**To:** design team
**Subject:** Kick-off, wheeled industrial inspection robot

Integrators who look after cement works want a robot that patrols mill halls and films bearings, gearboxes and cable trays, so that nobody has to walk there in dust and noise. Each integrator fits it to one customer's site: they set routes and safety fields, and repair it there with hand tools.

**Volume and cost:** 60 a year. Making cost €16,000 at most, with no more than €5,000 for dedicated tooling.

**Where it works**
- Level concrete indoors, 0 to 40 °C, cement dust, some splashing: IP54.
- Ramps up to 10°. Loose lumps 30 mm high must pass underneath.
- Gaps 500 mm wide, driven straight through. Aisles 900 mm wide, in which it turns round.
- Conveyors with 950 mm headroom.
- It must also move sideways along a machine without turning.

**What it does**
- Carries a zoom and a thermal network camera. The larger is 50 wide, 58 high and 87 mm long.
- Lenses at least 650 mm above the floor, looking all round, and from 25° below level to 80° above.
- Takes another 0.5 kg sensor at a camera's front.
- Drives at 1.2 m/s or more, for 3 hours on a charge.
- Slows near people, and stops if its front touches one. It needs an emergency stop button to ISO 13850.

**What it must fit**
- 36 V supply, as in the integrators' chargers.
- Their dock: two sprung contacts 52 mm apart, 220 mm above the floor, 5 A.
- The site's 5G and Wi-Fi.

**Mass:** 55 kg, because two people lift it over thresholds.

**Our means:** we are a small machine builder with milling, turning, sheet-metal work, welding and assembly. Suppliers nearby cast, mould, extrude, print, form plastics, cut gears, harden, grind, coat and build circuit boards.

The designer's answer:

**What the hall asks of the machine**

1. **Load cases.** My mass estimate is 34.8 kg for the chassis, 12.4 for four carriers, 8.4 for four wheels and 5.7 for head and cameras: 61 kg, or 600 N. A 10° ramp asks 600 × sin 10° = 104 N, and rolling about 12 N. On an uneven patch two diagonal wheels may carry everything, 300 N each. I size the drives for that.

**Moving sideways in a 900 mm aisle**

2. **Four wheels, all steered and driven.**
   - Fixed wheels that skid round cannot move sideways. Each turn would also drag the tyres sideways, against up to 4 × 150 N × 0.8 at a 175 mm lever, or 84 N·m.
   - Mecanum wheels would grind cement dust into their rollers.
   - Two driven wheels with castors need a friction of 0.35 on the ramp; four driven wheels need 0.18.
   - Wheelbase is 350 mm and track 304 mm. The front corners sweep a 755 mm circle.

3. **No suspension.** The floor is level, and springs at steered corners would cost mass and money. The price is uneven wheel load, and no tolerance for kerbs at speed.

4. **200 mm tyres.** The carrier's foot is 48 mm below the axle, so it clears the floor by 52 mm. A 150 mm tyre would leave 27 mm, too little for the lumps.

**Torque at each corner**

5. **Wheel drive.** Two wheels on the ramp need (104 + 12) × 0.1 / 2 = 5.8 N·m each. A frameless motor gives 0.42 N·m; through a bought 16:1 planetary reducer at 90 % that is 6.0 N·m. A direct hub motor would need 14 times the torque of this one. The reducer sits inside the hollow wheel spindle and is rated at 12 N·m. A power-off brake of 0.5 N·m holds 8 N·m at the wheel, against 5.2 needed.

6. **Wheel bearings.** Two 6810 bearings stand either side of the tyre's middle plane, 15.5 mm between centres. A side force of 300 × 0.8 = 240 N at 100 mm loads each with about 1.5 kN; with its share of the weight, the worse one carries 1.7 kN, of a static rating of about 6 kN. The tyre and its outer dish come off while hub and bearings stay on.

7. **Steering.** The kingpin's axis passes through the tyre's middle, so drive force does not steer the wheel. Scrubbing at standstill takes about 300 N × 0.8 × 17 mm = 4 N·m. A bought 2.5 N·m servo gives 7.1 N·m through 22 and 66 teeth at 95 %. The kingpin runs in two 7005 bearings. Side force bends it by 240 N × 0.266 m = 64 N·m, or 46 MPa at its 25 mm seat with a 14 mm bore; the shoulder's notch may double that, and C45 yields at about 300 MPa. Steering covers ±93°, with a hard stop at 95°. An absolute encoder reads the kingpin itself, after the gear backlash.

8. **Wheel cables** climb a duct in the carrier and pass through the kingpin's bore, so steering only twists them. The bore passes a 9.5 mm plug beside the thinner cable.

**A frame that is also the dust box**

9. **One 5 mm steel plate** carries everything. A 2 mm steel belly welded beneath makes it a box 137 mm deep, with the battery low inside. A tube frame would need separate panels and more seams against dust. A fan blows filtered air past the battery and out through filtered slots in the front: 15 m³/h takes away 50 W at a 10 K rise.

10. **Lifting.** A steel bar, 5 × 15 mm, runs inside each waist rail. At 300 N over 256 mm, even as a simply supported beam, it sees 300 × 256 / 4 / 187.5 = 102 MPa, of S235's 235.

**Seeing over guards and under conveyors**

11. **Camera height.** The tilt axis is 718 mm up. Four steel pillars carry the head on a mast plate, so the plastic covers bear none of it. Tilted cameras reach 839 mm.

12. **Head drives.** A geared servo with a brake would do, but a closed-loop stepper, a 2:1 belt and a 50:1 worm cost less and hold without power. They give 0.06 × 2 × 50 × 0.4 = 2.4 N·m. The extra sensor goes on two M4 threads above either window, with a plugged M8 outlet between them for its lead. With its centre 30 mm ahead of the window and 42 mm above the tilt axis, it asks up to 0.5 × 9.81 × 0.142 = 0.70 N·m, and imbalance about 0.4. A slip ring lets the head pan endlessly.

**Touching people gently**

13. **Bumper and stop.** The front safety edge is 26 mm deep. It and its beam are as wide as the body, 390 mm; an edge of 360 mm would miss the outer 15 mm each side. With anything within 1 m of the lidar, the robot is limited to 0.3 m/s. At 4.3 m/s² it stops in 10 mm, plus 6 mm for 20 ms of reaction. The edge must still yield that far after it switches, which its maker's data have to show. A safety relay brakes first and removes torque 0.5 s later. The stop button sits on a yellow plate on the hood's rear face. On the pedestal, a hand would reach under the cameras' sweep; here they pass 120 mm above the button. Pressing it also cuts the head's motors.

**Sixty a year, €5,000 of tooling**

14. **Processes.**
   - *Shells, hood, pedestal:* PA12 printed from powder, 2.5 mm thick, painted. Moulds or forming tools for five shapes would break the tooling limit. The body shell is parted at its creases into four.
   - *Sheet parts:* laser-cut and bent, with inside radii of at least the sheet thickness. Long ones with open edges are brushed in the flat.
   - *Most blocks, brackets and housings:* milled 6061, for mass. The four corners use identical pieces, so each is made 240 times a year.
   - *Shafts and gears:* C45, turned. Seal tracks on spindles and kingpins are hardened and ground.
   - *Camera cases:* one 6063 extrusion with screw ribs, the only shape worth a die.

15. **Bought:** tyres, motors, reducers, servos, bearings, seals, battery, drivers, computer, router, lidar, cameras and safety parts.

16. **Wiring.** The 36 V main leads are 6 mm², with a 40 A main fuse. A 150 W converter feeds 24 V. All leads between body and top part at one connector.

**Making and assembly**

1. Weld and coat the frame; fit fan, bumper, dock contacts, contactor and converter.
2. Build four motors, wheels and corners; offer each corner up from below, then add gear, nut and servo bridge.
3. Fit drivers, fuses and control board; lay the cables.
4. Lower on the glued shell.
5. Lower the battery through the deck hatch, then its strap with the computer.
6. Fit mast plate, hood and pedestal as one, with four screws and one connector.
7. Build the head, set both worms' backlash, and add the cameras.

For service, steps 6 and 5 run backwards with hand tools.

**Check against the brief**

The model below doesn't have the changes named here yet; the rear watch, a lower front edge, the stop button's height, mass and the extra sensor's lead hold up its release.

| Target | Verdict |
|---|---|
| 500 mm gap | Met: 390 mm, driving straight |
| Turn in 900 mm | Met: 755 mm circle |
| Move sideways | Met: ±93° steering |
| 950 mm headroom | Met: 839 mm at the worst tilt |
| Lenses at 650 mm | Met: 718 mm when level, 665 mm at the steepest downward tilt |
| View | Met: endless pan, −30° to +90° |
| Camera size | Met: 52 mm clear between the case's ribs, 112 mm high and 190 mm long, for 50 × 58 × 87 mm |
| 0.5 kg sensor | **Missed in part:** the tilt drive carries it, with 1.1 of 2.4 N·m, and both window ends have threads and a plugged outlet for it, but its lead leads nowhere yet. Cameras, lidar and computer take all four Ethernet ports of the router, and the cameras both links of the slip ring; a way for its signal, and spare ways for its supply through slip ring and head plug, must be worked out |
| 30 mm lumps | Met: 38 mm under the rims, 52 mm under the carriers |
| 10° ramp | Met: 2.9 of 6.0 N·m with four wheels loaded; 5.8, with little to spare, if only two carry everything, but an uneven patch is brief and the drive's peak is 15 N·m |
| 1.2 m/s | Met: 1.5 m/s, with the wheels at 143 rpm |
| 3 hours | To be tested: 720 Wh at about 200 W gives 3.6 h |
| 36 V, dock, radio | Met: 36 V battery; contacts 52 mm apart at 220 mm, on 27 A terminals for the dock's 5 A; 5G and Wi-Fi router |
| IP54, 0 to 40 °C | To be tested |
| Slowing near people | To be tested ahead and at the sides; **missed** behind, where the lidar is blind |
| Stop on front contact | To be tested on site for legs: the edge and its beam span all of the body's 390 mm; **missed** for feet, as the edge's underside is 188 mm up and the tyres only 48 mm behind its face. A lower edge must be added, clear of lumps and ramps |
| Emergency stop to ISO 13850 | **Missed** in height: the red button has its yellow ground, but at 462 mm it is below the standard's 0.6 m and must be raised; then people's reach to it must be tried |
| 55 kg | **Missed:** about 61 kg, or 31 kg for each of two people; over 6 kg must come off. Aluminium for the 9.4 kg of steel in frame plate and belly saves at most two thirds, or 6 kg, so the carriers must be lightened too, with strength and joints calculated anew |
| €16,000, €5,000 tooling | Not costed; served by identical corners, printed shells and worm drives. Suppliers' prices, our hours and the extrusion die must be added up before release |

Weak spots, all still open:
- The shallow bumper protects only at the limited speed, so the lidar's field must be set and tried.
- The pedestal hides about 90° behind the lidar. Only sonars watch there, and only the front has a safety edge. A second lidar must cover the rear, and both must stop the robot for people where no edge leads; place, router port, rating, fields and price have to be worked out.
- The stop button is clear of the cameras, but only 462 mm up. As that is below the usual 0.6 m, it needs a higher mount outside their sweep, whose place has to be worked out and people's reach to it tried.

design.py (build123d, millimetres) builds the pieces and their assembly, and ends with product, the parts list, where each made piece names the folder of its shop programs. Its other words: bodies: what moves as one, the first standing still; joins: how the copies of a body hold; joints: a tree, each at 0 in the pose drawn; couples: gears, screws, belts and cables; cables: drawn only; order: each copy with the way it comes from, and how far; show: about six seconds of the product at work; yearly: how many are made in a year; spec: the ratings, loads, sizes and flows of such a product; drives: what moves each axis; tools: tool points with their payload. Part 1 of 5:

FILE: design.py
"""Inspection robot on four steered and driven wheels, with a pan-tilt head of two cameras. The front is at -x."""
import math
from functools import cache

from build123d import *


# ---------------------------------------------------------------- axes
WHEEL_D = 200
AXLE_Z = WHEEL_D / 2
CORNER_X, CORNER_Y = 175, 152  # half wheelbase, half track
CORNERS = [(1, -1), (1, 1), (-1, 1), (-1, -1)]  # rear left, rear right, front right, front left
TOE = [48, -45, 45, -41]
STEER_LOCK = 93  # each way from straight ahead; the stop tab is met at 95
PAN_X, TILT_Z = 73, 718
TILT_RANGE = [-30, 90]

# ---------------------------------------------------------------- screws, fits and seals
# Screws in metal, the set screws and the kingpins' nuts go in with medium thread locker.
PITCH = {3: 0.5, 4: 0.7, 5: 0.8, 6: 1, 8: 1.25}
CLEAR = {3: 3.4, 4: 4.5, 5: 5.5, 6: 6.6}
CAP_HEAD = {3: (5.5, 2.5), 4: (7, 3), 5: (8.5, 4), 6: (10, 5)}  # ISO 4762: head and key
COUNTERBORE = {3: 6, 4: 8, 5: 10, 6: 11}
SUNK_HEAD = 2.24  # ISO 10642: head over thread
DRILL_POINT = 118
LEAD_IN = 0.5
EDGE_BREAK = 0.3  # on cut edges that a hand meets; sheet that is too long for the tumbler is brushed in the flat
TIGHT, SMALL_TIGHT = 0.02, 0.01  # interference of a seat or keyway that is pressed, and of a small bearing's seat
WASHER_T, WASHER_GAP = 1, 0.8  # EPDM sealing washers, free and squeezed
GASKET_T, GASKET_GAP = 1.5, 1  # foam gaskets, which solid stops keep at that gap
SEAL_T, SEAL_GAP = 3, 2  # foam between the printed shells and the frame or each other

# ---------------------------------------------------------------- wheel: z runs outward along the axle from the tyre's middle, y is up
TYRE_W, TYRE_SEAT_D, TYRE_BEAD = 46, 112, 17
TYRE_GRIP = 1  # the tyre is stretched on its seat, and squeezed by each flange
TREAD_N, TREAD_W, TREAD_DEPTH, TREAD_ANGLE = 26, 2, 1.8, 40
RIM_D, RIM_Z = 124, 20
DOME_D, DOME_Z = 80, 34
CAP_D, CAP_T = 38, 5
HUB_BEARING = (50, 65, 7)  # 6810
HUB_BEARING_Z = (-11.5, 4)
HUB_JOINT_Z, HUB_BOSS_D, HUB_WALL_Z = 2, 74, 29  # the dish sits on this face and pilot of the hub
HUB_SEAL, HUB_SEAL_Z = (55, 68, 8), -23  # DIN 3760
RIM_PCD, RIM_SCREWS = 96, 6
LIGHTENING_D, LIGHTENING_PCD, LIGHTENING_DEPTH = 14, 93, (14, 10)  # in the hub and in the dish
FLANGE_D, FLANGE_T, FLANGE_PCD, FLANGE_SINK = 36, 12, 26, 2.5  # the drive flange centres on the reducer, and is clamped where it lies
REDUCER_D, REDUCER_L, REDUCER_Z, REDUCER_RATIO = 42, 46, 11, 16
REDUCER_BOSS, REDUCER_PCD, REDUCER_SHAFT = 22, 34, 12
SUN_D, SUN_FLOAT = 16, 0.2  # the sun pinion rides on the motor's shaft, and floats between its planets
KEY_W, KEY_IN_SHAFT, KEY_IN_HUB = 4, 2.5, 1.8  # DIN 6885
SPINDLE_FLANGE_D, SPINDLE_FLANGE_T, SPINDLE_END = 82, 8, 16
HUB_CLIP = (47, 2)  # DIN 471 50 x 2: groove and thickness

# ---------------------------------------------------------------- carrier, in the wheel's frame
LEG_IN, LEG_OUT, LEG_W, LEG_FOOT = -52, -32, 60, -48
ARM_LOW, ARM_TOP, GUSSET = 126, 150, 18
DUCT_W, DUCT_DEPTH, DUCT_START = 14, 11, 36  # cable duct up the leg
DUCT_FLOOR, DUCT_STEP = 132, (-34, 120)

# ---------------------------------------------------------------- wheel motor: z runs inward from its flange (60 mm servo flange: pilot 50, 4 holes on 70)
MOTOR_W, MOTOR_PILOT, MOTOR_PCD, MOTOR_FLANGE, MOTOR_L = 60, 50, 70, 8, 84
MOTOR_FLUTE = 13  # corners are cut back for the flange screws
HOUSING_L, SHIELD_T = 36, 7
STATOR_D, STATOR_BORE, STATOR_Z, STACK, WINDING, SLOTS = 50, 35, 15, 14, 4, 18
ROTOR_D, ROTOR_BORE, POLES = 33.8, 26, 20
MOTOR_BEARING = (8, 16, 5)  # 688
MOTOR_BEARING_Z, WAVE_GAP = (2, 34), 1  # the rear bearing floats on a wave washer
MOTOR_SHAFT_Z, MOTOR_TAIL_D, FLAT, FRONT_FLAT_L = (-16, 73), 6, 0.5, 12
BRAKE_D, BRAKE_L, BRAKE_PCD = 46, 25, 40
BRAKE_Z = HOUSING_L + SHIELD_T
LEAD_WAY = (19, 8)  # centre and radius of the groove in the cover that takes the brake's leads past the encoder
TIE_AT, TIE_SINK = (25.5, 13), 11
POWER_GLAND, SIGNAL_PLUG = (7, 12), (-7, 74)  # x and z on the motor's top

# ---------------------------------------------------------------- steering, heights above the floor
BLOCK_L, BLOCK_W, BLOCK_Z = 84, 80, 257
TAB_L, TAB_T, TAB_Z, TAB_SCREWS = 42, 8, 234, 28
FRAME_Z, FRAME_T = 290, 5
FRAME_TOP = FRAME_Z + FRAME_T
STEER_BEARING = (25, 47, 12)  # 7005, a pair back to back
STEER_BEARING_Z = FRAME_Z - 2 * STEER_BEARING[2]
STEER_SEAL = (30, 42, 7)  # DIN 3760
KING_Z, KING_TOP, KING_BORE, LINER_BORE = AXLE_Z + ARM_TOP, 338, 14, 12  # a wheel's plug passes beside its other cable; the slit liner and bush go in after them
BUSH_Z, BUSH_L, BUSH_HOLES = 253, 10, [(-2.8, 5), (2.8, 4)]  # seals and grips the wheel's two cables in the kingpin
KING_FLANGE_D, KING_FLANGE_T, KING_PCD, KING_PILOT = 56, 6, 43, 24
GEAR_SEAT_D, KING_THREAD, ENCODER_BORE = 22, 20, 18
KEY_Z, KEY_L = 298, 12
MODULE, GEAR_TEETH, PINION_TEETH, BACKLASH = 1, 66, 22, 0.08
GEAR_Z, GEAR_W, GEAR_HUB_D = 297, 10, 30
PINION_Z, PINION_W, PINION_HUB = 296, 12, (18, 6.5)
PINION_X = MODULE * (GEAR_TEETH + PINION_TEETH) / 2
BRIDGE_TOP, BRIDGE_T, BRIDGE_GAP, BRIDGE_NOSE = 320, 5, 44, 24
BLOCK_BOLTS, BLOCK_DOWELS = (33, 31), [(23, 32), (-23, -32)]
ENCODER_D, ENCODER_H, ENCODER_EARS, ENCODER_COLLAR = 40, 10, 25, (28, 6)
SERVO_L, SERVO_SHAFT, SERVO_PLUG = 102, 8, 75
SERVO_KEY, SERVO_KEY_IN_HUB = 3, 1.4

# ---------------------------------------------------------------- frame
FRAME_PLAN = [(259, 52), (259, 171.8), (217, 190.5), (134.5, 190.5), (86.5, 155.5)]  # one quarter
BELLY_Z, BELLY_T, BELLY_END, BELLY_NECK, BELLY_SIDE = 153, 2, 272, 51, 95
BELLY_RAMP, BELLY_SWEEP, BELLY_BEND = 41, 50, 3  # the ends rise at 45 degrees; the wheel arches sweep 50 degrees
ARCH_R = CORNER_Y - BELLY_NECK
BOX_L, BOX_OUT, BOX_Z, BOX_EAR = 103, 150, 225, 16
BOX_SCREWS = [(x, y) for x in (-61, 61) for y in (112, 140)]
BATTERY, BATTERY_PLAY = (176, 170, 176), 2
HANDLE, HANDLE_Y = (90, 12, 32), 68  # the battery's two handles, beside its strap
PAD, PAD_T, PAD_GAP = (160, 92), 5, 3.5
BATTERY_Z = BELLY_Z + BELLY_T + PAD_GAP
STRAP_W, STRAP_T, STRAP_FOOT = 96, 2, 18  # runs lengthwise, and lifts out through the hatch with the computer on it
STRAP_TOP = BATTERY_Z + BATTERY[2] + PAD_GAP + STRAP_T
STRAP_SCREWS = [(x, y) for x in (-103, 103) for y in (-30, 30)]
POST_D, POST_SPIGOT, POSTS = 14, 10, [(x, y) for x in (-100, 100) for y in (-58, 58)]
MAST_X, MAST_W, MAST_T = (-112, 172), 130, 6
PLUG_HOLE = 10  # in the hood, over each post's screw
LEAD_HOLE, GROMMETS = 16, [(249, 0), (-251, 39)]
LIFT_X, LIFT_END, LIFT_T, LIFT_STEP, LIFT_PLAY = 128, 160, 5, 110, 0.5  # a steel bar inside each guard rail, by which the robot is carried
BUMPER_X, BUMPER_L, BUMPER_Z, BUMPER_H, BUMPER_DEEP, BUMPER_T, BUMPER_FLARE = -297, 390, 203, 28, 28, 3, 15
BUMPER_ARM_D, BUMPER_ARM_Y, BUMPER_LEAD_D = 16, 38, 10
BUMPER_NOTCH = (20, 118)  # what is left of each flange before the belly, and over what length
EDGE = (26, 390, 25)  # safety edge, as wide as the body
CONTACT_Z, CONTACT, CONTACT_Y = 220, (47, 48, 1.5), 26
CONTACT_BASE, CONTACT_RIM, CONTACT_SCREWS = (102, 94, 3), 1.5, [(-32, 62), (32, 62)]  # the base covers the belly's end
CONTACT_STUDS, CONTACT_WINDOW, CONTACT_NUT_H = [(0, -8), (0, 8)], (72, 36), 3.2
TERMINAL_D, TERMINAL_T, TERMINAL_DROP, TERMINAL_BARREL = 8, 0.8, 8, (4, 6.5)  # each charge lead's ring lies between two nuts on the upper stud, so no plastic bears its contact pressure
# Cooling air comes in through a filter in the belly's nose, passes the battery, rises under the control board, and leaves through the front chin
FAN_Z, FAN_W, FAN_T, FAN_BORE, FAN_HOLES, FILTER, FAN_MAT = 256, 60, 25, 57, 50, (64, 5), (61, 3)
FILTER_FLOOR, GRILLE_T, GRILLE_BARB = 1, 2, (8, 0.5, 1)  # the mat lies behind a grille that snaps out, so the fan's screws stay in when it is changed
AIR_WAY = (76, 44)
VENT_Y, VENT_Z, VENT_SLOTS, VENT_PITCH, VENT_SLOT, VENT_MAT = 110, 318, 9, 10, (5, 16), (92, 22, 5)

# ---------------------------------------------------------------- electrics
DRIVER_AT, DRIVER_SIZE, DRIVER_HOLES, DRIVER_PLUGS = (183, 71), (96, 62, 30), (104, 52), (36, 16)
FUSES_X, FUSES_SIZE, FUSES_HOLES, FUSES_PLUGS = -180, (100, 60, 26), (108, 44), (14, 16)
COMPUTER_SIZE, COMPUTER_HOLES, COMPUTER_FAN = (136, 110, 44), (144, 76), 60
ROUTER_X, ROUTER_SIZE, ROUTER_HOLES = -28, (96, 76, 26), (56, 84)
PODS, POD_SIZE, POD_HOLES = [(0, -124), (0, 124)], (64, 40, 44), (74, 0)  # contactor and converter, hung in the side boxes
RELAY_AT, RELAY_SIZE, RELAY_HOLES = (0, 143), (84, 22.5, 66), (92, 0)  # safety relay
MAST_PLUG_X, MAST_PLUG_SIZE, MAST_PLUG_HOLES = 108, (56, 20, 44), (66, 0)  # all leads between the body and the top part here
PLUG_H, ROUND_PLUG, CAMERA_PLUG = 8, 9.5, (9, 4)
BOARD_T = 1.6
CONTROL_X, CONTROL_SIZE, CONTROL_HOLES, CONTROL_LIFT = 181, (116, 72), (108, 64), 10
CONTROL_SIDE_PLUGS = {"mast": (-52, -15), "release": (-52, 1), "computer": (-52, 15)}
CONTROL_PLUGS = {
    "contactor": (-42.5, -29), "battery": (-28.5, -29), "front lamp": (-17, -29), "front sonar L": (-5.5, -29), "CAN L": (13.5, -29), "rear sonar L": (32.5, -29), "rear lamp": (44, -29),
    "supply": (-42, 29), "safety": (-23, 29), "front sonar R": (-6.5, 29), "CAN R": (12.5, 29), "rear sonar R": (31.5, 29), **CONTROL_SIDE_PLUGS}
LAMP_BOARD, LAMP_HOLES, LAMP_BOARD_X, LAMP_PLUG = (226, 22), 216, 278, 96
HEAD_BOARD, HEAD_BOARD_HOLES, HEAD_BOARD_AT, HEAD_BOARD_LIFT = (33, 92), [(-12, -42), (12, -42), (12, 42)], (-28.5, 704), 5
HEAD_PLUGS = {"supply": (0, -35), "pan": (0, -28), "tilt": (0, -21)}

# ---------------------------------------------------------------- shell
WALL = 2.5
DECK_Z, BODY_END = 432, 292
SHELL_PLAN = [(BODY_END, 162), (218, 195), (133, 195), (85, 160)]  # one quarter
SHELL_END = [(264, FRAME_Z), (BODY_END, 330), (BODY_END, 414), (274, DECK_Z)]
SEAM_X, SHOULDER_Y = SHELL_PLAN[2]
RAIL_Z, RAIL_H, RAIL_T = 299, 18, 10
HATCH_X, HATCH_W, HATCH_LIP = (-198, 228), 180, 5  # under the hood
END_LUGS, SIDE_LUGS, LUG_D, LUG_H = (250, 75), (77, 146), 12, 12
LID_AT, LID, LID_GROOVES, LID_PITCH, LID_GROOVE, LID_SCREWS = (192, 141), (98, 76, 6), 10, 8, (4, 3.5), 89
LID_OPENING, LID_STOP_D = (68, 60), 8
LAMP_Z, LENS = 383, (200, 22, 3)
GUARD_W, GUARD_Z, GUARD_T, GUARD_SINK = 220, 399, 1.5, 1
SONAR_Y, SONAR_D, SONAR_BEZEL = 125, 22, 32
FRONT_SONAR_Z = 350  # the front pair looks level, under the lidar's plane
AERIAL_AT, AERIAL_D, AERIAL_BASE, AERIAL_L, AERIAL_THREAD = (261, 155), 16, 50, 170, 12
AERIAL_SEAT = (30, 7.5)  # the deck is thickened under each aerial
HOOD_Z, HOOD_Y = 516, (98, 68)
HOOD_SIDE = [(-213, DECK_Z), (237, DECK_Z), (237, 500), (222, HOOD_Z), (-145, HOOD_Z)]
HOOD_SCREWS = [(x, y) for x in (-18, 160) for y in (-34, 34)]
MAST_TOP = HOOD_Z - WALL
BUTTON_Z, STOP_Y, PANEL_THREAD = 462, -45, 16
STOP_PLATE = (50, 20.6, 1)  # diameter, bore and thickness; the bore clears the stop button's collar and gasket
SERVICE_AT = (-244, 40)  # on the front deck: the button that releases the brakes, and a socket that feeds it if the battery is flat
STUB_AT, STUB_D, STUB_L, STUB_THREAD = (193, 32), 9, 46, 6
LIDAR_X, LIDAR_D, LIDAR_H, LIDAR_PCD = -89, 74, 33, 36
PEDESTAL_W, PEDESTAL_Z = 104, 582
PEDESTAL_FOOT, PEDESTAL_TOP = HOOD_Z + GASKET_GAP, PEDESTAL_Z - GASKET_GAP
PEDESTAL_SIDE = [(-35, PEDESTAL_FOOT), (178, PEDESTAL_FOOT), (178, 545), (145, PEDESTAL_TOP), (-21, PEDESTAL_TOP), (-35, 567)]
VISOR_Z, VISOR_PLAN = 551, [(-107, 52), (-128, 20)]
PEDESTAL_SCREWS, PEDESTAL_HOLE, WAY_D = 40, 70, 22

# ---------------------------------------------------------------- head: x and y from the pan axis
BASE_W, BASE_T, BASE_BOLTS, PILLAR_D = 104, 10, 86, 11
NECK_W, NECK_CHAMFER, NECK_TOP = 96, 21, 624
NECK_FLUTES = [(-14, 12, 3), (0, 6, 0.6), (14, 12, 3)]  # place, width and depth
NECK_ROOM, NECK_DRAIN = (60, 16), 16
SLIP_D, SLIP_L, SLIP_FLANGE, SLIP_PCD = 22, 33, 44, 35
SLIP_STUB, SLIP_LUG = 14, (2.8, 5)  # the rotor's length, and its driving lug
DRIVE_TUBE, DRIVE_ARM, DRIVE_LEG, DRIVE_SCREWS = (10.8, 13.2), (16, 3), (29, 47), [(-4, 40), (4, 40)]  # turns the slip ring with the head
HEAD_L, HEAD_W, HEAD_Z, HEAD_TOP, HEAD_R = 98, 116, 626, 766, 20
FLOOR_TOP, CHEEK_T, CHEEK_STEP, COVER_T = 654, 10, 2, 2
CHEEK_IN = HEAD_W / 2 - CHEEK_T
CHEEK_SCREWS, COVER_SCREWS = (37, 647), (26, 640)
CHEEK_DOWEL = (3, 8, 5)  # keeps the tilt bearings in line: diameter, length, and depth in the floor
PAN_BEARING, PAN_BEARING_Z, PAN_CLIP = (25, 42, 9), 634, (23.9, 1.2)  # 6905, DIN 471 25 x 1.2
RETAINER_D, RETAINER_PCD, PAN_LAND = 64, 53, 38
TILT_BEARING, TILT_SEAL = (17, 26, 5), (17, 23, 3)  # 6803
SHAFT_D, SHAFT_BORE, SHAFT_SLOT = 20, 11, (-35, 22, 8)
SLOT_LEAN = 45  # the cables' slot looks down and back when the cameras are level, so it never faces the board
TILT_PIN, TILT_PIN_R, TILT_GROOVE, TILT_OVER = (4, 12, 3.5), 24, (5, 3), 2  # a pin in each coupling meets the end of a groove in its cheek, 3 degrees past the range
WORM_D, WORM_L, WHEEL_TEETH, WHEEL_W, WHEEL_HUB = 12, 22, 50, 8, (30, 10)  # module 1, one start
WORM_ANGLE = math.degrees(math.asin(MODULE / WORM_D))
WORM_LEAD = math.pi * MODULE / math.cos(math.radians(WORM_ANGLE))
WORM_REACH = (WORM_D + WHEEL_TEETH * WORM_LEAD / math.pi) / 2
WORM_BACKLASH = 0.02  # off the worm, and again off the wheel; each bracket is pushed into mesh, to half of that, and clamped
WHEEL_THROAT, WHEEL_EASE = 1.2, 0.3  # toward its faces the wheel's teeth rise round the worm, and are eased
WORM_GAP = WORM_LEAD / 2 + WORM_BACKLASH  # width of the groove on the pitch line
WORM_RISE, WORM_BEARING = 16, (5, 16, 5)  # 625
EAR_Z, EAR_T, EAR_X, EAR_BASE = 17, 6, (-10, 15), 7
THRUST_T, THRUST_PCD, THRUST_ANGLE, WORM_PRELOAD = 2, 25, 60, 0.02  # each shim stands so far proud, and springs its plate: the worm has no end play
WORM_SHIM = (10, 15.9, 0.5)  # DIN 988 10 x 16, on each outer ring; picked at assembly in steps of 0.05 to give that preload, and drawn at its nominal thickness
BRACKET_SCREWS = [(11, -8), (11, 8)]  # beside the worm; the holes let the bracket move 0.25 each way
STEPPER_W, STEPPER_L, STEPPER_HOLES, STEPPER_PILOT, STEPPER_AT = 35, 34, 26, 22, (-2.5, 35.5)  # NEMA 14
BELT_TAKE_UP = 1  # the stepper slides so far each way
BELT_PITCH, BELT_W, PULLEY_TEETH, PULLEY_Z = 2, 6, (32, 16), 26  # GT2
CASE_L, CASE_W, CASE_H, CASE_R, CASE_Y, CASE_WALL, END_T = 190, 72, 118, 6, 105, 3, 10
CASE_SCREWS = [(x, y) for x in (-30, 30) for y in (-53, 0, 53)]
CASE_PAD, CASE_RIB, END_SPIGOT = (7, 64), 10, (47, 111, 3)
END_X, END_STOP_D = CASE_L / 2 + GASKET_GAP, 5.6
END_CHAMFERS = (0.6, 1.5)  # at the seam, and outside
COUPLING_D, COUPLING_T, COUPLING_PILOT, COUPLING_PCD = 60, 10, 26, 44
WINDOW_D, WINDOW_T = 50, 3
SENSOR_X, SENSOR_Y = 15, 42  # above the window: two threads for one more sensor, and between them a plugged outlet for its lead
SLED_L, SLED_W, SLED_T, SLED_DROP, SLED_FOOT, SLED_HOLES = 76, 44, 2, 30, 16, (28, 62)

# ---------------------------------------------------------------- sections of the turned pieces: (radius, z), and a corner's radius or, if negative, its chamfer
C = -LEAD_IN
HUB_SECTION = [
    (HUB_SEAL[1] / 2, HUB_SEAL_Z, C), (39, HUB_SEAL_Z, C), (39, -RIM_Z), (RIM_D / 2, -RIM_Z, 1), (RIM_D / 2, -TYRE_BEAD, C), (TYRE_SEAT_D / 2, -TYRE_BEAD),
    (TYRE_SEAT_D / 2, HUB_JOINT_Z, -1), (HUB_BOSS_D / 2 - 0.02, HUB_JOINT_Z), (HUB_BOSS_D / 2 - 0.02, REDUCER_Z - 0.5, C), ((HUB_BEARING[1] - TIGHT) / 2, REDUCER_Z - 0.5, C),
    ((HUB_BEARING[1] - TIGHT) / 2, HUB_BEARING_Z[0]), (30.5, HUB_BEARING_Z[0]), (30.5, HUB_SEAL_Z + HUB_SEAL[2]), (HUB_SEAL[1] / 2, HUB_SEAL_Z + HUB_SEAL[2])]
DISH_SECTION = [
    (HUB_BOSS_D / 2, HUB_JOINT_Z, C), (TYRE_SEAT_D / 2, HUB_JOINT_Z, -1), (TYRE_SEAT_D / 2, TYRE_BEAD), (RIM_D / 2, TYRE_BEAD, C), (RIM_D / 2, RIM_Z, 1),
    (DOME_D / 2 + 1, RIM_Z, 4), (DOME_D / 2 - 1, DOME_Z, 5), (0, DOME_Z), (0, HUB_WALL_Z), (31, HUB_WALL_Z), (31, REDUCER_Z), (HUB_BOSS_D / 2, REDUCER_Z)]
SPINDLE_SECTION = [
    (REDUCER_D / 2 + 0.25, LEG_OUT - 4, C), (MOTOR_PILOT / 2 - 0.02, LEG_OUT - 4, C), (MOTOR_PILOT / 2 - 0.02, LEG_OUT), (SPINDLE_FLANGE_D / 2, LEG_OUT, C),
    (SPINDLE_FLANGE_D / 2, LEG_OUT + SPINDLE_FLANGE_T, C), (HUB_SEAL[0] / 2, LEG_OUT + SPINDLE_FLANGE_T), (HUB_SEAL[0] / 2, HUB_BEARING_Z[0], -0.8),
    (HUB_BEARING[0] / 2, HUB_BEARING_Z[0]), (HUB_BEARING[0] / 2, REDUCER_Z), (HUB_CLIP[0] / 2, REDUCER_Z), (HUB_CLIP[0] / 2, REDUCER_Z + 2.15),
    (HUB_BEARING[0] / 2, REDUCER_Z + 2.15), (HUB_BEARING[0] / 2, SPINDLE_END, C), (REDUCER_BOSS / 2 + 0.02, SPINDLE_END), (REDUCER_BOSS / 2 + 0.02, REDUCER_Z, C),
    (REDUCER_D / 2 + 0.25, REDUCER_Z)]
SPACER_L = HUB_BEARING_Z[1] - HUB_BEARING_Z[0] - HUB_BEARING[2]


def ring(bore, outside, z0, z1, edge=-0.3):
    return [(bore / 2, z0, edge), (outside / 2, z0, edge), (outside / 2, z1, edge), (bore / 2, z1, edge)]


INNER_SPACER_SECTION = [  # its rib centres it in the outer spacer, so that the spindle finds its bore
    (HUB_BEARING[0] / 2 + 0.1, 0, -0.3), (27, 0, -0.3), (27, 3), (30.3, 3), (30.3, SPACER_L - 3), (27, SPACER_L - 3), (27, SPACER_L, -0.3), (HUB_BEARING[0] / 2 + 0.1, SPACER_L, -0.3)]
OUTER_SPACER_SECTION = ring(61, HUB_BEARING[1] - 0.2, 0, SPACER_L)
FLANGE_SECTION = ring(REDUCER_SHAFT + 0.02, FLANGE_D, HUB_WALL_Z - FLANGE_T, HUB_WALL_Z, C)
CAP_SECTION = [(CLEAR[4] / 2, 0), (CAP_D / 2, 0, -0.3), (CAP_D / 2, CAP_T, 2), (CLEAR[4] / 2, CAP_T)]
ROTOR_SHAFT_SECTION = [
    (0, MOTOR_SHAFT_Z[0]), (MOTOR_BEARING[0] / 2, MOTOR_SHAFT_Z[0], C), (MOTOR_BEARING[0] / 2, MOTOR_BEARING_Z[0] + MOTOR_BEARING[2]), (5, MOTOR_BEARING_Z[0] + MOTOR_BEARING[2]),
    (5, STATOR_Z - 2), (14, STATOR_Z - 2, C), (14, STATOR_Z), (ROTOR_BORE / 2 - 0.02, STATOR_Z), (ROTOR_BORE / 2 - 0.02, STATOR_Z + STACK, C), (5, STATOR_Z + STACK),
    (5, MOTOR_BEARING_Z[1]), (MOTOR_BEARING[0] / 2, MOTOR_BEARING_Z[1]), (MOTOR_BEARING[0] / 2, BRAKE_Z - 3, C), (MOTOR_TAIL_D / 2, BRAKE_Z - 3),
    (MOTOR_TAIL_D / 2, MOTOR_SHAFT_Z[1], C), (0, MOTOR_SHAFT_Z[1])]
NUT_Z = GEAR_Z + GEAR_W
KING_THREAD_Z = (NUT_Z + 0.5, NUT_Z + 7.5)
KINGPIN_SECTION = [
    (KING_BORE / 2, KING_Z - 3, C), (KING_PILOT / 2 - 0.02, KING_Z - 3, C), (KING_PILOT / 2 - 0.02, KING_Z), (KING_FLANGE_D / 2, KING_Z, C), (KING_FLANGE_D / 2, KING_Z + KING_FLANGE_T, C),
    (STEER_SEAL[0] / 2, KING_Z + KING_FLANGE_T), (STEER_SEAL[0] / 2, STEER_BEARING_Z, -0.8), (STEER_BEARING[0] / 2, STEER_BEARING_Z), (STEER_BEARING[0] / 2, FRAME_Z - 0.5, C),
    (GEAR_SEAT_D / 2 - 0.01, FRAME_Z - 0.5), (GEAR_SEAT_D / 2 - 0.01, KING_THREAD_Z[0] - 2, C), (KING_THREAD / 2 - 0.8, KING_THREAD_Z[0] - 2), (KING_THREAD / 2 - 0.8, KING_THREAD_Z[0]),
    (KING_THREAD / 2, KING_THREAD_Z[0]), (KING_THREAD / 2, KING_THREAD_Z[1], -0.7), (ENCODER_BORE / 2, KING_THREAD_Z[1]), (ENCODER_BORE / 2, KING_TOP, C), (KING_BORE / 2, KING_TOP, C)]
GEAR_R, PINION_R, WHEEL_R = MODULE * (GEAR_TEETH / 2 + 1), MODULE * (PINION_TEETH / 2 + 1), WORM_REACH - WORM_D / 2 + MODULE
GEAR_SECTION = [(GEAR_SEAT_D / 2, FRAME_Z, C), (GEAR_HUB_D / 2, FRAME_Z, -0.3), (GEAR_HUB_D / 2, GEAR_Z), (GEAR_R, GEAR_Z), (GEAR_R, NUT_Z), (GEAR_SEAT_D / 2, NUT_Z, C)]
PINION_TOP = PINION_W + PINION_HUB[1]
PINION_SECTION = [(SERVO_SHAFT / 2 + 0.01, 0, C), (PINION_R, 0), (PINION_R, PINION_W), (PINION_HUB[0] / 2, PINION_W), (PINION_HUB[0] / 2, PINION_TOP, -0.3), (SERVO_SHAFT / 2 + 0.01, PINION_TOP, C)]
POST_L, PILLAR_L, BUMPER_ARM_L = MAST_TOP - MAST_T - FRAME_TOP, PEDESTAL_Z - MAST_TOP, -BELLY_END - BUMPER_X - BUMPER_T
POST_SECTION = [(0, -4), (POST_SPIGOT / 2 - 0.1, -4, C), (POST_SPIGOT / 2 - 0.1, 0), (POST_D / 2, 0), (POST_D / 2, POST_L, C), (0, POST_L)]
PILLAR_SECTION = [(0, 0), (PILLAR_D / 2, 0, C), (PILLAR_D / 2, PILLAR_L, C), (0, PILLAR_L)]
BUMPER_ARM_SECTION = [(0, 0), (BUMPER_ARM_D / 2, 0, C), (BUMPER_ARM_D / 2, BUMPER_ARM_L, C), (0, BUMPER_ARM_L)]
PAN_WORM_Z, PAN_CLIP_Z, PAN_FLANGE_Z = FLOOR_TOP + WORM_RISE, PAN_BEARING_Z + 2 * PAN_BEARING[2], NECK_TOP - KING_FLANGE_T
PAN_SEAT_Z, PAN_TOP = PAN_WORM_Z - WHEEL_W / 2 - WHEEL_HUB[1], PAN_WORM_Z - 1
PAN_SPINDLE_SECTION = [
    (KING_BORE / 2, PAN_FLANGE_Z - 3, C), (KING_PILOT / 2 - 0.02, PAN_FLANGE_Z - 3, C), (KING_PILOT / 2 - 0.02, PAN_FLANGE_Z), (KING_FLANGE_D / 2, PAN_FLANGE_Z, C), (KING_FLANGE_D / 2, NECK_TOP, C),
    (STEER_SEAL[0] / 2, NECK_TOP), (STEER_SEAL[0] / 2, PAN_BEARING_Z, -0.8), (PAN_BEARING[0] / 2, PAN_BEARING_Z), (PAN_BEARING[0] / 2, PAN_CLIP_Z), (PAN_CLIP[0] / 2, PAN_CLIP_Z),
    (PAN_CLIP[0] / 2, PAN_CLIP_Z + 1.3), (PAN_BEARING[0] / 2, PAN_CLIP_Z + 1.3), (PAN_BEARING[0] / 2, PAN_SEAT_Z, C), (SHAFT_D / 2 - 0.01, PAN_SEAT_Z), (SHAFT_D / 2 - 0.01, PAN_TOP, C),
    (KING_BORE / 2, PAN_TOP, C)]
RETAINER_SECTION = [
    (STEER_SEAL[1] / 2, HEAD_Z, C), (RETAINER_D / 2 - 0.02, HEAD_Z, -0.3), (RETAINER_D / 2 - 0.02, PAN_BEARING_Z, C), (PAN_LAND / 2, PAN_BEARING_Z),
    (PAN_LAND / 2, HEAD_Z + STEER_SEAL[2]), (STEER_SEAL[1] / 2, HEAD_Z + STEER_SEAL[2])]
SHAFT_END = CASE_Y - CASE_W / 2 + CASE_PAD[0]
TILT_SHAFT_SECTION = [
    (SHAFT_BORE / 2, -SHAFT_END, C), (TILT_BEARING[0] / 2, -SHAFT_END, C), (TILT_BEARING[0] / 2, -CHEEK_IN), (SHAFT_D / 2 - 0.01, -CHEEK_IN, C),
    (SHAFT_D / 2 - 0.01, CHEEK_IN, C), (TILT_BEARING[0] / 2, CHEEK_IN), (TILT_BEARING[0] / 2, SHAFT_END, C), (SHAFT_BORE / 2, SHAFT_END, C)]
COUPLING_SECTION = [
    (TILT_BEARING[0] / 2 + 0.015, -COUPLING_T, C), (COUPLING_D / 2, -COUPLING_T, C), (COUPLING_D / 2, 0, C), (COUPLING_PILOT / 2 - 0.03, 0),
    (COUPLING_PILOT / 2 - 0.03, CASE_PAD[0], C), (TILT_BEARING[0] / 2 + 0.015, CASE_PAD[0], C)]
WORM_SEAT_Z, WORM_ENDS = EAR_Z + EAR_T - WORM_SHIM[2] - WORM_BEARING[2] + WORM_PRELOAD, (-24, 41)
WORM_HALF = [(WORM_D / 2 + MODULE, WORM_L / 2, -1), (3.75, WORM_L / 2), (3.75, WORM_SEAT_Z), (WORM_BEARING[0] / 2, WORM_SEAT_Z)]
WORM_SECTION = [
    (0, WORM_ENDS[0]), (WORM_BEARING[0] / 2, WORM_ENDS[0], -0.3), *[(r, -z, *c) for r, z, *c in WORM_HALF[::-1]], *WORM_HALF,
    (WORM_BEARING[0] / 2, WORM_ENDS[1], -0.3), (0, WORM_ENDS[1])]


# ---------------------------------------------------------------- sketches, places and holes
FOOT = (Align.CENTER, Align.CENTER, Align.MIN)
HANG = (Align.CENTER, Align.CENTER, Align.MAX)
CUT = Mode.SUBTRACT
X, Y, Z = Vector(1, 0, 0), Vector(0, 1, 0), Vector(0, 0, 1)


def corners(points):
    """For each corner of a closed outline: where it begins, its arc's middle if it is rounded, and where it ends."""
    out = []
    for before, (x, y, *size), after in zip(points[-1:] + points[:-1], points, points[1:] + points[:1]):
        p = Vector(x, y)
        if not size or not size[0]:
            out.append((p, None, p))
            continue
        a, b = (Vector(*before[:2]) - p).normalized(), (Vector(*after[:2]) - p).normalized()
        half, r = math.radians(a.get_angle(b)) / 2, size[0]
        back = r / math.tan(half) if r > 0 else -r
        out.append((p + a * back, p + (a + b).normalized() * (r / math.sin(half) - r) if r > 0 else None, p + b * back))
    return out


def outline(points, plane=Plane.XY):
    """A sketch through points (x, y); a third number rounds that corner or, if negative, chamfers it."""
    turns = corners(list(points))
    with BuildSketch(plane) as sketch:
        with BuildLine():
            for (a, middle, b), (onward, _, _) in zip(turns, turns[1:] + turns[:1]):
                if middle is not None:
                    ThreePointArc(a, middle, b)
                elif (a - b).length > 1e-6:
                    Line(a, b)
                if (b - onward).length > 1e-6:
                    Line(b, onward)
        make_face()
    return sketch.sketch


def half_section(points):
    return outline(points, Plane.XZ)


def strip(points, thickness, plane):
    """The section of bent sheet: points (x, y, bend radius) lie on one face, and the metal is to their left."""
    ways = [(Vector(*b[:2]) - Vector(*a[:2])).normalized() for a, b in zip(points, points[1:])]
    other = []
    for (x, y, *r), a, b in zip(points, ways[:1] + ways, ways + ways[-1:]):
        p = Vector(x, y) + Z.cross(a + b) * (thickness / (1 + a.dot(b)))
        other.append((p.X, p.Y, *[v - math.copysign(thickness, a.cross(b).Z) for v in r]))
    return outline(list(points) + other[::-1], plane)


def cut_edges(sheet, thickness):
    """The outline of bent sheet on both of its faces: all sharp edges but those round holes and across the metal."""
    found = []
    for edge in sheet.edges():
        normals = [face.normal_at(edge @ 0.5) for face in sheet.faces() if edge in face.edges()]
        if normals[0].get_angle(normals[-1]) > 30 and not edge.is_closed and abs(edge.length - thickness) > 0.01:
            found.append(edge)
    return found


def mirrored(half):
    """An outline that is symmetric about x = 0, from its half at +x."""
    return list(half) + [(-x, y, *r) for x, y, *r in half[::-1]]


def four_quarters(quarter):
    return mirrored([(x, -y, *r) for x, y, *r in quarter[::-1]] + list(quarter))


def face_at(point, normal=Z, x=None):
    """A place whose z points out of a face."""
    normal = Vector(normal)
    return Location(Plane(point, x_dir=x or (X if abs(normal.X) < 1e-6 else Y), z_dir=normal))


def circle_of(diameter, count, start=45):
    return [(diameter / 2 * math.cos(a), diameter / 2 * math.sin(a)) for a in (math.radians(start + 360 * i / count) for i in range(count))]


def square_of(length, width=None):
    width = length if width is None else width
    return [(x * length / 2, y * width / 2) for x in (-1, 1) for y in ((-1, 1) if width else (0,))]


def on_top(points, z):
    return [Pos(x, y, z) for x, y in points]


def underneath(points, z):
    return [face_at((x, y, z), -Z) for x, y in points]


class Bore(BasePartObject):
    """A round hole down from each location, in steps of (diameter, depth), with a lead-in; it ends flat or in the drill's point."""

    def __init__(self, *steps, lead=LEAD_IN, point=False):
        side, top = [(0, 0)], 0
        for d, depth in steps:
            side += [(d / 2 + lead, 0), (d / 2, -lead)] if lead and not top else [(d / 2, -top)]
            side, top = side + [(d / 2, -depth)], depth
        tip = top + point * steps[-1][0] / 2 / math.tan(math.radians(DRILL_POINT / 2))
        rim = Wire.make_polygon([(r, 0, z) for r, z in side + [(0, -tip)]])
        super().__init__(Solid.revolve(Face(rim), 360, Axis.Z), mode=CUT)


def tapped(size, depth, through=False):
    """A coarse thread; a blind one is drilled four pitches deeper."""
    core = round(size - PITCH[size], 1)
    Bore((size, depth), *[] if through else [(core, depth + 4 * PITCH[size])], lead=0, point=not through)


def reamed(size, depth):
    Bore((size, depth), (size - 0.2, depth + 2), lead=0.3, point=True)


def clearance(size, depth):
    Bore((CLEAR[size], depth), lead=0)


def countersunk(size, depth):
    Bore((CLEAR[size], depth), lead=(SUNK_HEAD * size - CLEAR[size]) / 2)


def counterbored(size, depth, sink):
    Bore((COUNTERBORE[size], sink), (CLEAR[size], depth), lead=0)


def teeth(count, radius, backlash, plane, shift=0):
    """Involute teeth of 20 degrees on that pitch radius, the first on +x; shifted ones are topped by half their shift."""
    pressure = math.radians(20)
    base, root, tip = radius * math.cos(pressure), radius - 1.25 * MODULE + shift, radius + MODULE + shift / 2
    involute = lambda r: math.tan(math.acos(min(base / r, 1))) - math.acos(min(base / r, 1))
    spot = lambda r, k, side: Vector(r, 0).rotate(Axis.Z, math.degrees(
        2 * math.pi * k / count + side * (math.pi / 2 / count + (shift * math.tan(pressure) - backlash / 2) / radius + involute(radius) - involute(r))))
    with BuildSketch(plane) as sketch:
        with BuildLine():
            for k in range(count):
                for side in (-1, 1):
                    ThreePointArc(spot(root, k, side), spot(radius + 0.75 * shift, k, side), spot(tip, k, side))
                Line(spot(tip, k, -1), spot(tip, k, 1))
                Line(spot(root, k, 1), spot(root, k + 1, -1))
        make_face()
    return sketch.sketch


def revolved(points):
    with BuildPart() as part:
        revolve(half_section(points), Axis.Z)
    return part.part


# ---------------------------------------------------------------- wheel
RIM_HOLES, LIGHTENING = circle_of(RIM_PCD, RIM_SCREWS, 0), circle_of(LIGHTENING_PCD, RIM_SCREWS, 30)


def make_hub():
    """Holds the bearings, the seal and the tyre's inner flange, and stays on the spindle when the tyre is changed."""
    with BuildPart() as hub:
        revolve(half_section(HUB_SECTION), Axis.Z)
        with Locations(underneath(RIM_HOLES, -RIM_Z)):
            countersunk(4, RIM_Z + HUB_JOINT_Z)
        with Locations(on_top(LIGHTENING, HUB_JOINT_Z)):
            Bore((LIGHTENING_D, LIGHTENING_DEPTH[0]), lead=0, point=True)
    return hub.part


def make_wheel_dish():
    """The tyre's outer flange, which takes the drive to the hub, and is screwed to it from behind."""
    with BuildPart() as dish:
        revolve(half_section(DISH_SECTION), Axis.Z)
        with Locations(underneath(RIM_HOLES, HUB_JOINT_Z)):
            tapped(4, 10)
        with Locations(underneath(LIGHTENING, HUB_JOINT_Z)):
            Bore((LIGHTENING_D, LIGHTENING_DEPTH[1]), lead=0, point=True)
        with Locations(on_top(circle_of(FLANGE_PCD, 4), DOME_Z)):
            counterbored(4, DOME_Z - HUB_WALL_Z, FLANGE_SINK)
        with Locations((0, 0, DOME_Z)):
            tapped(4, DOME_Z - HUB_WALL_Z, through=True)
    return dish.part


def make_wheel_spindle():
    with BuildPart() as spindle:
        revolve(half_section(SPINDLE_SECTION), Axis.Z)
        with Locations(on_top(circle_of(MOTOR_PCD, 4), LEG_OUT + SPINDLE_FLANGE_T)):
            tapped(5, SPINDLE_FLANGE_T, through=True)
        with Locations(on_top(circle_of(REDUCER_PCD, 4), SPINDLE_END)):
            countersunk(4, SPINDLE_END - REDUCER_Z)
    return spindle.part


def make_inner_spacer():
    return revolved(INNER_SPACER_SECTION)


def make_outer_spacer():
    return revolved(OUTER_SPACER_SECTION)


def make_drive_flange():
    with BuildPart() as flange:
        revolve(half_section(FLANGE_SECTION), Axis.Z)
        with Locations((0, 0, HUB_WALL_Z)):  # keyway to DIN 6885
            Box(REDUCER_SHAFT / 2 + KEY_IN_HUB, KEY_W, FLANGE_T, align=(Align.MIN, Align.CENTER, Align.MAX), mode=CUT)
        with Locations(on_top(circle_of(FLANGE_PCD, 4), HUB_WALL_Z)):
            tapped(4, FLANGE_T, through=True)
    return flange.part


def make_hub_cap():
    with BuildPart() as cap:
        revolve(half_section(CAP_SECTION), Axis.Z)
        with Locations((0, 0, CAP_T)):
            countersunk(4, CAP_T)
    return cap.part


def make_carrier():
    top = Plane((0, ARM_TOP, 0), x_dir=X, z_dir=Y)
    side = [(LEG_IN, LEG_FOOT, -2), (LEG_OUT, LEG_FOOT, -2), (LEG_OUT, ARM_LOW - GUSSET, 12), (LEG_OUT + GUSSET, ARM_LOW, 12), (LEG_W, ARM_LOW), (LEG_W, ARM_TOP), (LEG_IN, ARM_TOP, -2)]
    with BuildPart() as carrier:
        extrude(outline(side, Plane.ZY), amount=LEG_W / 2, both=True)
        with BuildSketch(top):  # the arm's end is round, to pass the stop tab
            Rectangle(LEG_W, LEG_W, align=(Align.CENTER, Align.MAX))
            Circle(LEG_W / 2, mode=CUT)
        extrude(amount=ARM_LOW - ARM_TOP, mode=CUT)
        with Locations(underneath([(0, 0)], LEG_IN)):
            Bore((MOTOR_PILOT, LEG_OUT - LEG_IN))
        with Locations((0, 0, LEG_OUT)):
            Bore((MOTOR_PILOT, 1))
        with Locations(underneath(circle_of(MOTOR_PCD, 4), LEG_IN)):
            clearance(5, LEG_OUT - LEG_IN)
        with BuildSketch(Plane.XY.offset(LEG_IN)):  # cable duct up the leg, and along the arm to the kingpin
            with Locations((0, DUCT_START + ARM_TOP / 2)):
                SlotOverall(ARM_TOP, DUCT_W, rotation=90)
        extrude(amount=DUCT_DEPTH, mode=CUT)
        for end, floor in ((DUCT_W / 2, DUCT_FLOOR), DUCT_STEP):
            with BuildSketch(top):
                with Locations((0, LEG_W - end)):
                    SlotOverall(2 * LEG_W, DUCT_W, rotation=90)
            extrude(amount=floor - ARM_TOP, mode=CUT)
        with Locations(top):
            Bore((KING_PILOT, 3.5))
            with Locations(circle_of(KING_PCD, 4)):
                tapped(5, 12)
            with Locations((KING_PCD / 2, 0)):
                reamed(4, 7)
    return carrier.part


# ---------------------------------------------------------------- wheel motor
def motor_outline(plane):
    a, b = MOTOR_W / 2, MOTOR_W / 2 - MOTOR_FLUTE
    return outline(four_quarters([(a, b, 1), (b + 2, b + 2, 7.5), (b, a, 1)]), plane)


TIES = square_of(2 * TIE_AT[0], 2 * TIE_AT[1])
BRAKE_HOLES = circle_of(BRAKE_PCD, 3, 90)


def make_motor_housing():
    bearing_end = MOTOR_BEARING_Z[0] + MOTOR_BEARING[2]
    with BuildPart() as housing:
        with BuildSketch():
            RectangleRounded(MOTOR_W, MOTOR_W, 3)
        extrude(amount=MOTOR_FLANGE)
        extrude(motor_outline(Plane.XY.offset(MOTOR_FLANGE)), amount=HOUSING_L - MOTOR_FLANGE)
        revolve(half_section([(0, 0), (0, -3), (MOTOR_PILOT / 2 - 0.02, -3, C), (MOTOR_PILOT / 2 - 0.02, 0)]), Axis.Z)
        with Locations((0, 0, HOUSING_L)):
            Bore((STATOR_D + 0.05, HOUSING_L - STATOR_Z), (STATOR_D - 3, HOUSING_L - bearing_end))
        with Locations((0, 0, bearing_end)):
            Bore((MOTOR_BEARING[1] - SMALL_TIGHT, MOTOR_BEARING[2]), (13, bearing_end + 3), lead=0.3)
        with Locations(on_top(circle_of(MOTOR_PCD, 4), MOTOR_FLANGE)):
            clearance(5, MOTOR_FLANGE)
        with Locations(on_top(TIES, HOUSING_L)):
            tapped(3, 9)
        with Locations(face_at((POWER_GLAND[0], MOTOR_W / 2, POWER_GLAND[1]), Y)):
            tapped(8, 11, through=True)
    return housing.part


def make_motor_shield():
    """Carries the rear bearing; its steel back is the brake's friction face."""
    with BuildPart() as shield:
        extrude(motor_outline(Plane.XY.offset(HOUSING_L)), amount=SHIELD_T)
        revolve(half_section([(0, HOUSING_L), (0, MOTOR_BEARING_Z[1]), (STATOR_D / 2, MOTOR_BEARING_Z[1], C), (STATOR_D / 2, HOUSING_L)]), Axis.Z)
        with Locations(underneath([(0, 0)], MOTOR_BEARING_Z[1])):
            Bore((MOTOR_BEARING[1] + 0.01, MOTOR_BEARING[2] + WAVE_GAP), (13, BRAKE_Z - MOTOR_BEARING_Z[1]), lead=0.3)
        with Locations(on_top(BRAKE_HOLES, BRAKE_Z)):
            tapped(3, BRAKE_Z - MOTOR_BEARING_Z[1], through=True)
        with Locations(on_top(TIES, BRAKE_Z)):
            clearance(3, SHIELD_T)
    return shield.part


def make_motor_cover():
    with BuildPart() as cover:
        extrude(motor_outline(Plane.XY.offset(BRAKE_Z)), amount=MOTOR_L - BRAKE_Z)
        with Locations(underneath([(0, 0)], BRAKE_Z)):
            Bore((BRAKE_D + 2, MOTOR_L - BRAKE_Z - 3))
        with Locations(underneath([(LEAD_WAY[0], 0)], BRAKE_Z)):
            Bore((2 * LEAD_WAY[1], MOTOR_L - BRAKE_Z - 3), lead=0)
        with Locations(on_top(TIES, MOTOR_L)):
            counterbored(3, MOTOR_L - BRAKE_Z, TIE_SINK)
        with Locations(face_at((SIGNAL_PLUG[0], MOTOR_W / 2, SIGNAL_PLUG[1]), Y)):
            tapped(8, 11, through=True)
    return cover.part

def make_rotor_shaft():
    with BuildPart() as shaft:
        revolve(half_section(ROTOR_SHAFT_SECTION), Axis.Z)
        for d, z0, z1 in ((MOTOR_BEARING[0], MOTOR_SHAFT_Z[0], MOTOR_SHAFT_Z[0] + FRONT_FLAT_L), (MOTOR_TAIL_D, BRAKE_Z - 1, MOTOR_SHAFT_Z[1])):
            with Locations((d / 2 - FLAT, 0, z0)):  # flats drive the reducer and the brake
                Box(2, d, z1 - z0, align=(Align.MIN, Align.CENTER, Align.MIN), mode=CUT)
    return shaft.part


# ---------------------------------------------------------------- steering
BLOCK_HOLES = square_of(2 * BLOCK_BOLTS[0], 2 * BLOCK_BOLTS[1])
TAB_Y = (BLOCK_W - TAB_T) / 2
TAB_HOLES = [(x, TAB_Y) for x, _ in square_of(TAB_SCREWS, 0)]


def make_corner_block():
    with BuildPart() as block:
        with BuildSketch(Plane.XY.offset(BLOCK_Z)):
            RectangleRounded(BLOCK_L, BLOCK_W, 2)
        extrude(amount=FRAME_Z - BLOCK_Z)
        with Locations((0, 0, FRAME_Z)):
            Bore((STEER_BEARING[1], FRAME_Z - STEER_BEARING_Z), (STEER_SEAL[1], FRAME_Z - BLOCK_Z - 1.5), (34, FRAME_Z - BLOCK_Z))
        with Locations(on_top(BLOCK_HOLES, FRAME_Z)):
            tapped(6, 17)
        with Locations(on_top(BLOCK_DOWELS, FRAME_Z)):
            reamed(5, 10)
        with Locations(underneath(TAB_HOLES, BLOCK_Z)):
            tapped(4, 14)
    return block.part


def make_stop_tab():
    """The carrier's hard stop, both ways."""
    with BuildPart() as tab:
        with Locations((0, TAB_Y, TAB_Z)):
            Box(TAB_L, TAB_T, BLOCK_Z - TAB_Z, align=FOOT)
        with Locations(underneath(TAB_HOLES, TAB_Z)):
            clearance(4, BLOCK_Z - TAB_Z)
    return tab.part


def make_kingpin():
    with BuildPart() as pin:
        revolve(half_section(KINGPIN_SECTION), Axis.Z)
        with Locations(on_top(circle_of(KING_PCD, 4), KING_Z + KING_FLANGE_T)):
            countersunk(5, KING_FLANGE_T)
        with Locations(underneath([(0, KING_PCD / 2)], KING_Z)):
            Bore((4.02, KING_FLANGE_T), lead=0.3)
        with BuildSketch(Plane.YZ.offset(GEAR_SEAT_D / 2 - KEY_IN_SHAFT)):  # for a DIN 6885 key, two sizes down because the shaft is hollow
            with Locations((0, KEY_Z)):
                SlotOverall(KEY_L, KEY_W - TIGHT, rotation=90)
        extrude(amount=KEY_W, mode=CUT)
    return pin.part


def make_steering_gear():
    with BuildPart() as gear:
        revolve(half_section(GEAR_SECTION), Axis.Z)
        extrude(teeth(GEAR_TEETH, GEAR_R - MODULE, BACKLASH, Plane.XY.offset(FRAME_Z)), amount=NUT_Z - FRAME_Z, mode=Mode.INTERSECT)
        with Locations((0, 0, FRAME_Z)):
            Box(GEAR_SEAT_D / 2 + KEY_IN_HUB, KEY_W, NUT_Z - FRAME_Z, align=(Align.MIN, Align.CENTER, Align.MIN), mode=CUT)
    return gear.part


def make_steering_pinion():
    with BuildPart() as pinion:
        revolve(half_section(PINION_SECTION), Axis.Z)
        extrude(teeth(PINION_TEETH, PINION_R - MODULE, BACKLASH, Plane.XY), amount=PINION_TOP, mode=Mode.INTERSECT)
        Box(SERVO_SHAFT / 2 + SERVO_KEY_IN_HUB, SERVO_KEY, PINION_TOP, align=(Align.MIN, Align.CENTER, Align.MIN), mode=CUT)
        with Locations(face_at((-PINION_HUB[0] / 2, 0, PINION_TOP - PINION_HUB[1] / 2), -X)):
            tapped(4, PINION_HUB[0] / 2, through=True)
    return pinion.part


def make_steering_bridge():
    """Stands over the gear pair, and carries the servo and the kingpin's encoder."""
    length, width, under = BLOCK_L / 2 - 1, BLOCK_W / 2 - 1, BRIDGE_TOP - BRIDGE_T
    nose = PINION_X + BRIDGE_NOSE
    half = [(-length, width, 6), (length, width, 6), (nose, BRIDGE_NOSE - 6, 12)]
    with BuildPart() as bridge:
        extrude(outline([(x, -y, r) for x, y, r in half] + half[::-1], Plane.XY.offset(FRAME_TOP)), amount=BRIDGE_TOP - FRAME_TOP)
        with BuildSketch(Plane.XY.offset(FRAME_TOP)):
            Circle(GEAR_R + 1.5)
            Rectangle(2 * nose, BRIDGE_GAP)
            with Locations((length, 0)):
                Rectangle(nose, BLOCK_W, align=(Align.MIN, Align.CENTER))
        extrude(amount=under - FRAME_TOP, mode=CUT)
        with Locations((0, 0, BRIDGE_TOP)):
            Bore((KING_THREAD + 2, BRIDGE_T), lead=0)
        with Locations((PINION_X, 0, BRIDGE_TOP)):
            Bore((REDUCER_BOSS + 0.02, BRIDGE_T))
        with Locations(underneath([(PINION_X + x, y) for x, y in circle_of(REDUCER_PCD, 4)], under)):
            countersunk(4, BRIDGE_T)
        with Locations(on_top([(0, -ENCODER_EARS), (0, ENCODER_EARS)], BRIDGE_TOP)):
            tapped(3, BRIDGE_T, through=True)
        with Locations(on_top(BLOCK_HOLES, BRIDGE_TOP)):
            clearance(6, BRIDGE_TOP - FRAME_TOP)
        with Locations(underneath(BLOCK_DOWELS, FRAME_TOP)):
            reamed(5.02, 8)
    return bridge.part


# ---------------------------------------------------------------- frame
def shifted(points, x, y=0):
    return [(x + a, y + b) for a, b in points]


def both_sides(points):
    """Those points, and the same turned half round."""
    return list(points) + [(-x, -y) for x, y in points]


DRIVERS = [(sx * DRIVER_AT[0], sy * DRIVER_AT[1]) for sx, sy in CORNERS]
DRIVER_SCREWS = [p for at in DRIVERS for p in shifted(square_of(*DRIVER_HOLES), *at)]
FUSES_SCREWS = shifted(square_of(*FUSES_HOLES), FUSES_X)
CONTROL_SCREWS = shifted(square_of(*CONTROL_HOLES), CONTROL_X)
POD_SCREWS = [p for at in PODS for p in shifted(square_of(*POD_HOLES), *at)]
RELAY_SCREWS = shifted(square_of(*RELAY_HOLES), *RELAY_AT)
SHELL_SCREWS = square_of(2 * END_LUGS[0], 2 * END_LUGS[1]) + square_of(2 * SIDE_LUGS[0], 2 * SIDE_LUGS[1])


def make_frame_plate():
    with BuildPart() as plate:
        with BuildSketch(Plane.XY.offset(FRAME_Z)):
            add(outline(four_quarters([(BELLY_END, FRAME_PLAN[0][1], 2)] + [(*FRAME_PLAN[0], 1)] + [(x, y, 3) for x, y in FRAME_PLAN[1:]])))
            RectangleRounded(BATTERY[0] + 2 * BATTERY_PLAY, BATTERY[1] + 2 * BATTERY_PLAY, 4, mode=CUT)
            with Locations((CONTROL_X, 0)):
                RectangleRounded(*AIR_WAY, 10, mode=CUT)
            with Locations([(sx * CORNER_X, sy * CORNER_Y) for sx, sy in CORNERS]):
                Circle(STEER_BEARING[1] / 2 - 2.5, mode=CUT)  # the rim of this hole takes the upper bearing's thrust
                with Locations(BLOCK_HOLES):
                    Circle(CLEAR[6] / 2, mode=CUT)
                with Locations(BLOCK_DOWELS):
                    Circle(2.65, mode=CUT)
            with Locations(POSTS):
                Circle(POST_SPIGOT / 2, mode=CUT)
            with Locations(GROMMETS + PODS):
                Circle(LEAD_HOLE / 2, mode=CUT)
        extrude(amount=FRAME_T)
        with Locations(on_top(SHELL_SCREWS, FRAME_TOP)):
            clearance(4, FRAME_T)
        with Locations(on_top(DRIVER_SCREWS + FUSES_SCREWS + RELAY_SCREWS + POD_SCREWS + STRAP_SCREWS + both_sides(BOX_SCREWS), FRAME_TOP)):
            tapped(4, FRAME_T, through=True)
        with Locations(on_top(CONTROL_SCREWS, FRAME_TOP)):
            tapped(3, FRAME_T, through=True)
    return plate.part


def lifting_line(play):
    return mirrored([(LIFT_X + play, LIFT_END), (LIFT_X + play, SHOULDER_Y - WALL + play, 2 * LIFT_T + play)])


def make_lifting_bar():
    """Its legs are welded on the frame, and its back fills the guard rail from below."""
    with BuildPart() as bar:
        extrude(strip(lifting_line(0), LIFT_T, Plane.XY.offset(FRAME_TOP)), amount=RAIL_Z + RAIL_H - WALL - LIFT_PLAY - FRAME_TOP, dir=Z)
        with Locations((0, SHOULDER_Y, RAIL_Z)):
            Box(2 * LIFT_STEP, 2 * RAIL_T, RAIL_H, align=HANG, mode=CUT)
    return bar.part


def belly_line(inset):
    """A quarter of the belly's plan from its end to its side: round the wheel arch, then a short flat and a sharp bend."""
    sweep, r = math.radians(BELLY_SWEEP), ARCH_R + inset
    apex, neck, side = CORNER_X - r * math.tan(sweep / 2), BELLY_NECK - inset, BELLY_SIDE - inset
    return [(BELLY_END, neck), (apex, neck, r), (apex - (side - neck) / math.tan(sweep), side, max(BELLY_BEND + BELLY_T - inset, 1))]


BELLY_PROFILE = [(BELLY_END - BELLY_RAMP, BELLY_Z, BELLY_BEND + BELLY_T), (BELLY_END, BELLY_Z + BELLY_RAMP, BELLY_BEND + BELLY_T), (BELLY_END, FRAME_Z)]
INLET = face_at((-BELLY_END, 0, FAN_Z), -X)


def make_belly_side():
    with BuildPart() as side:
        extrude(strip(mirrored(belly_line(0)), BELLY_T, Plane.XY.offset(BELLY_Z)), amount=FRAME_Z - BELLY_Z)
        extrude(outline(mirrored(BELLY_PROFILE), Plane.XZ), amount=BELLY_SIDE, both=True, mode=Mode.INTERSECT)
        chamfer(cut_edges(side.part, BELLY_T), EDGE_BREAK)
    return side.part
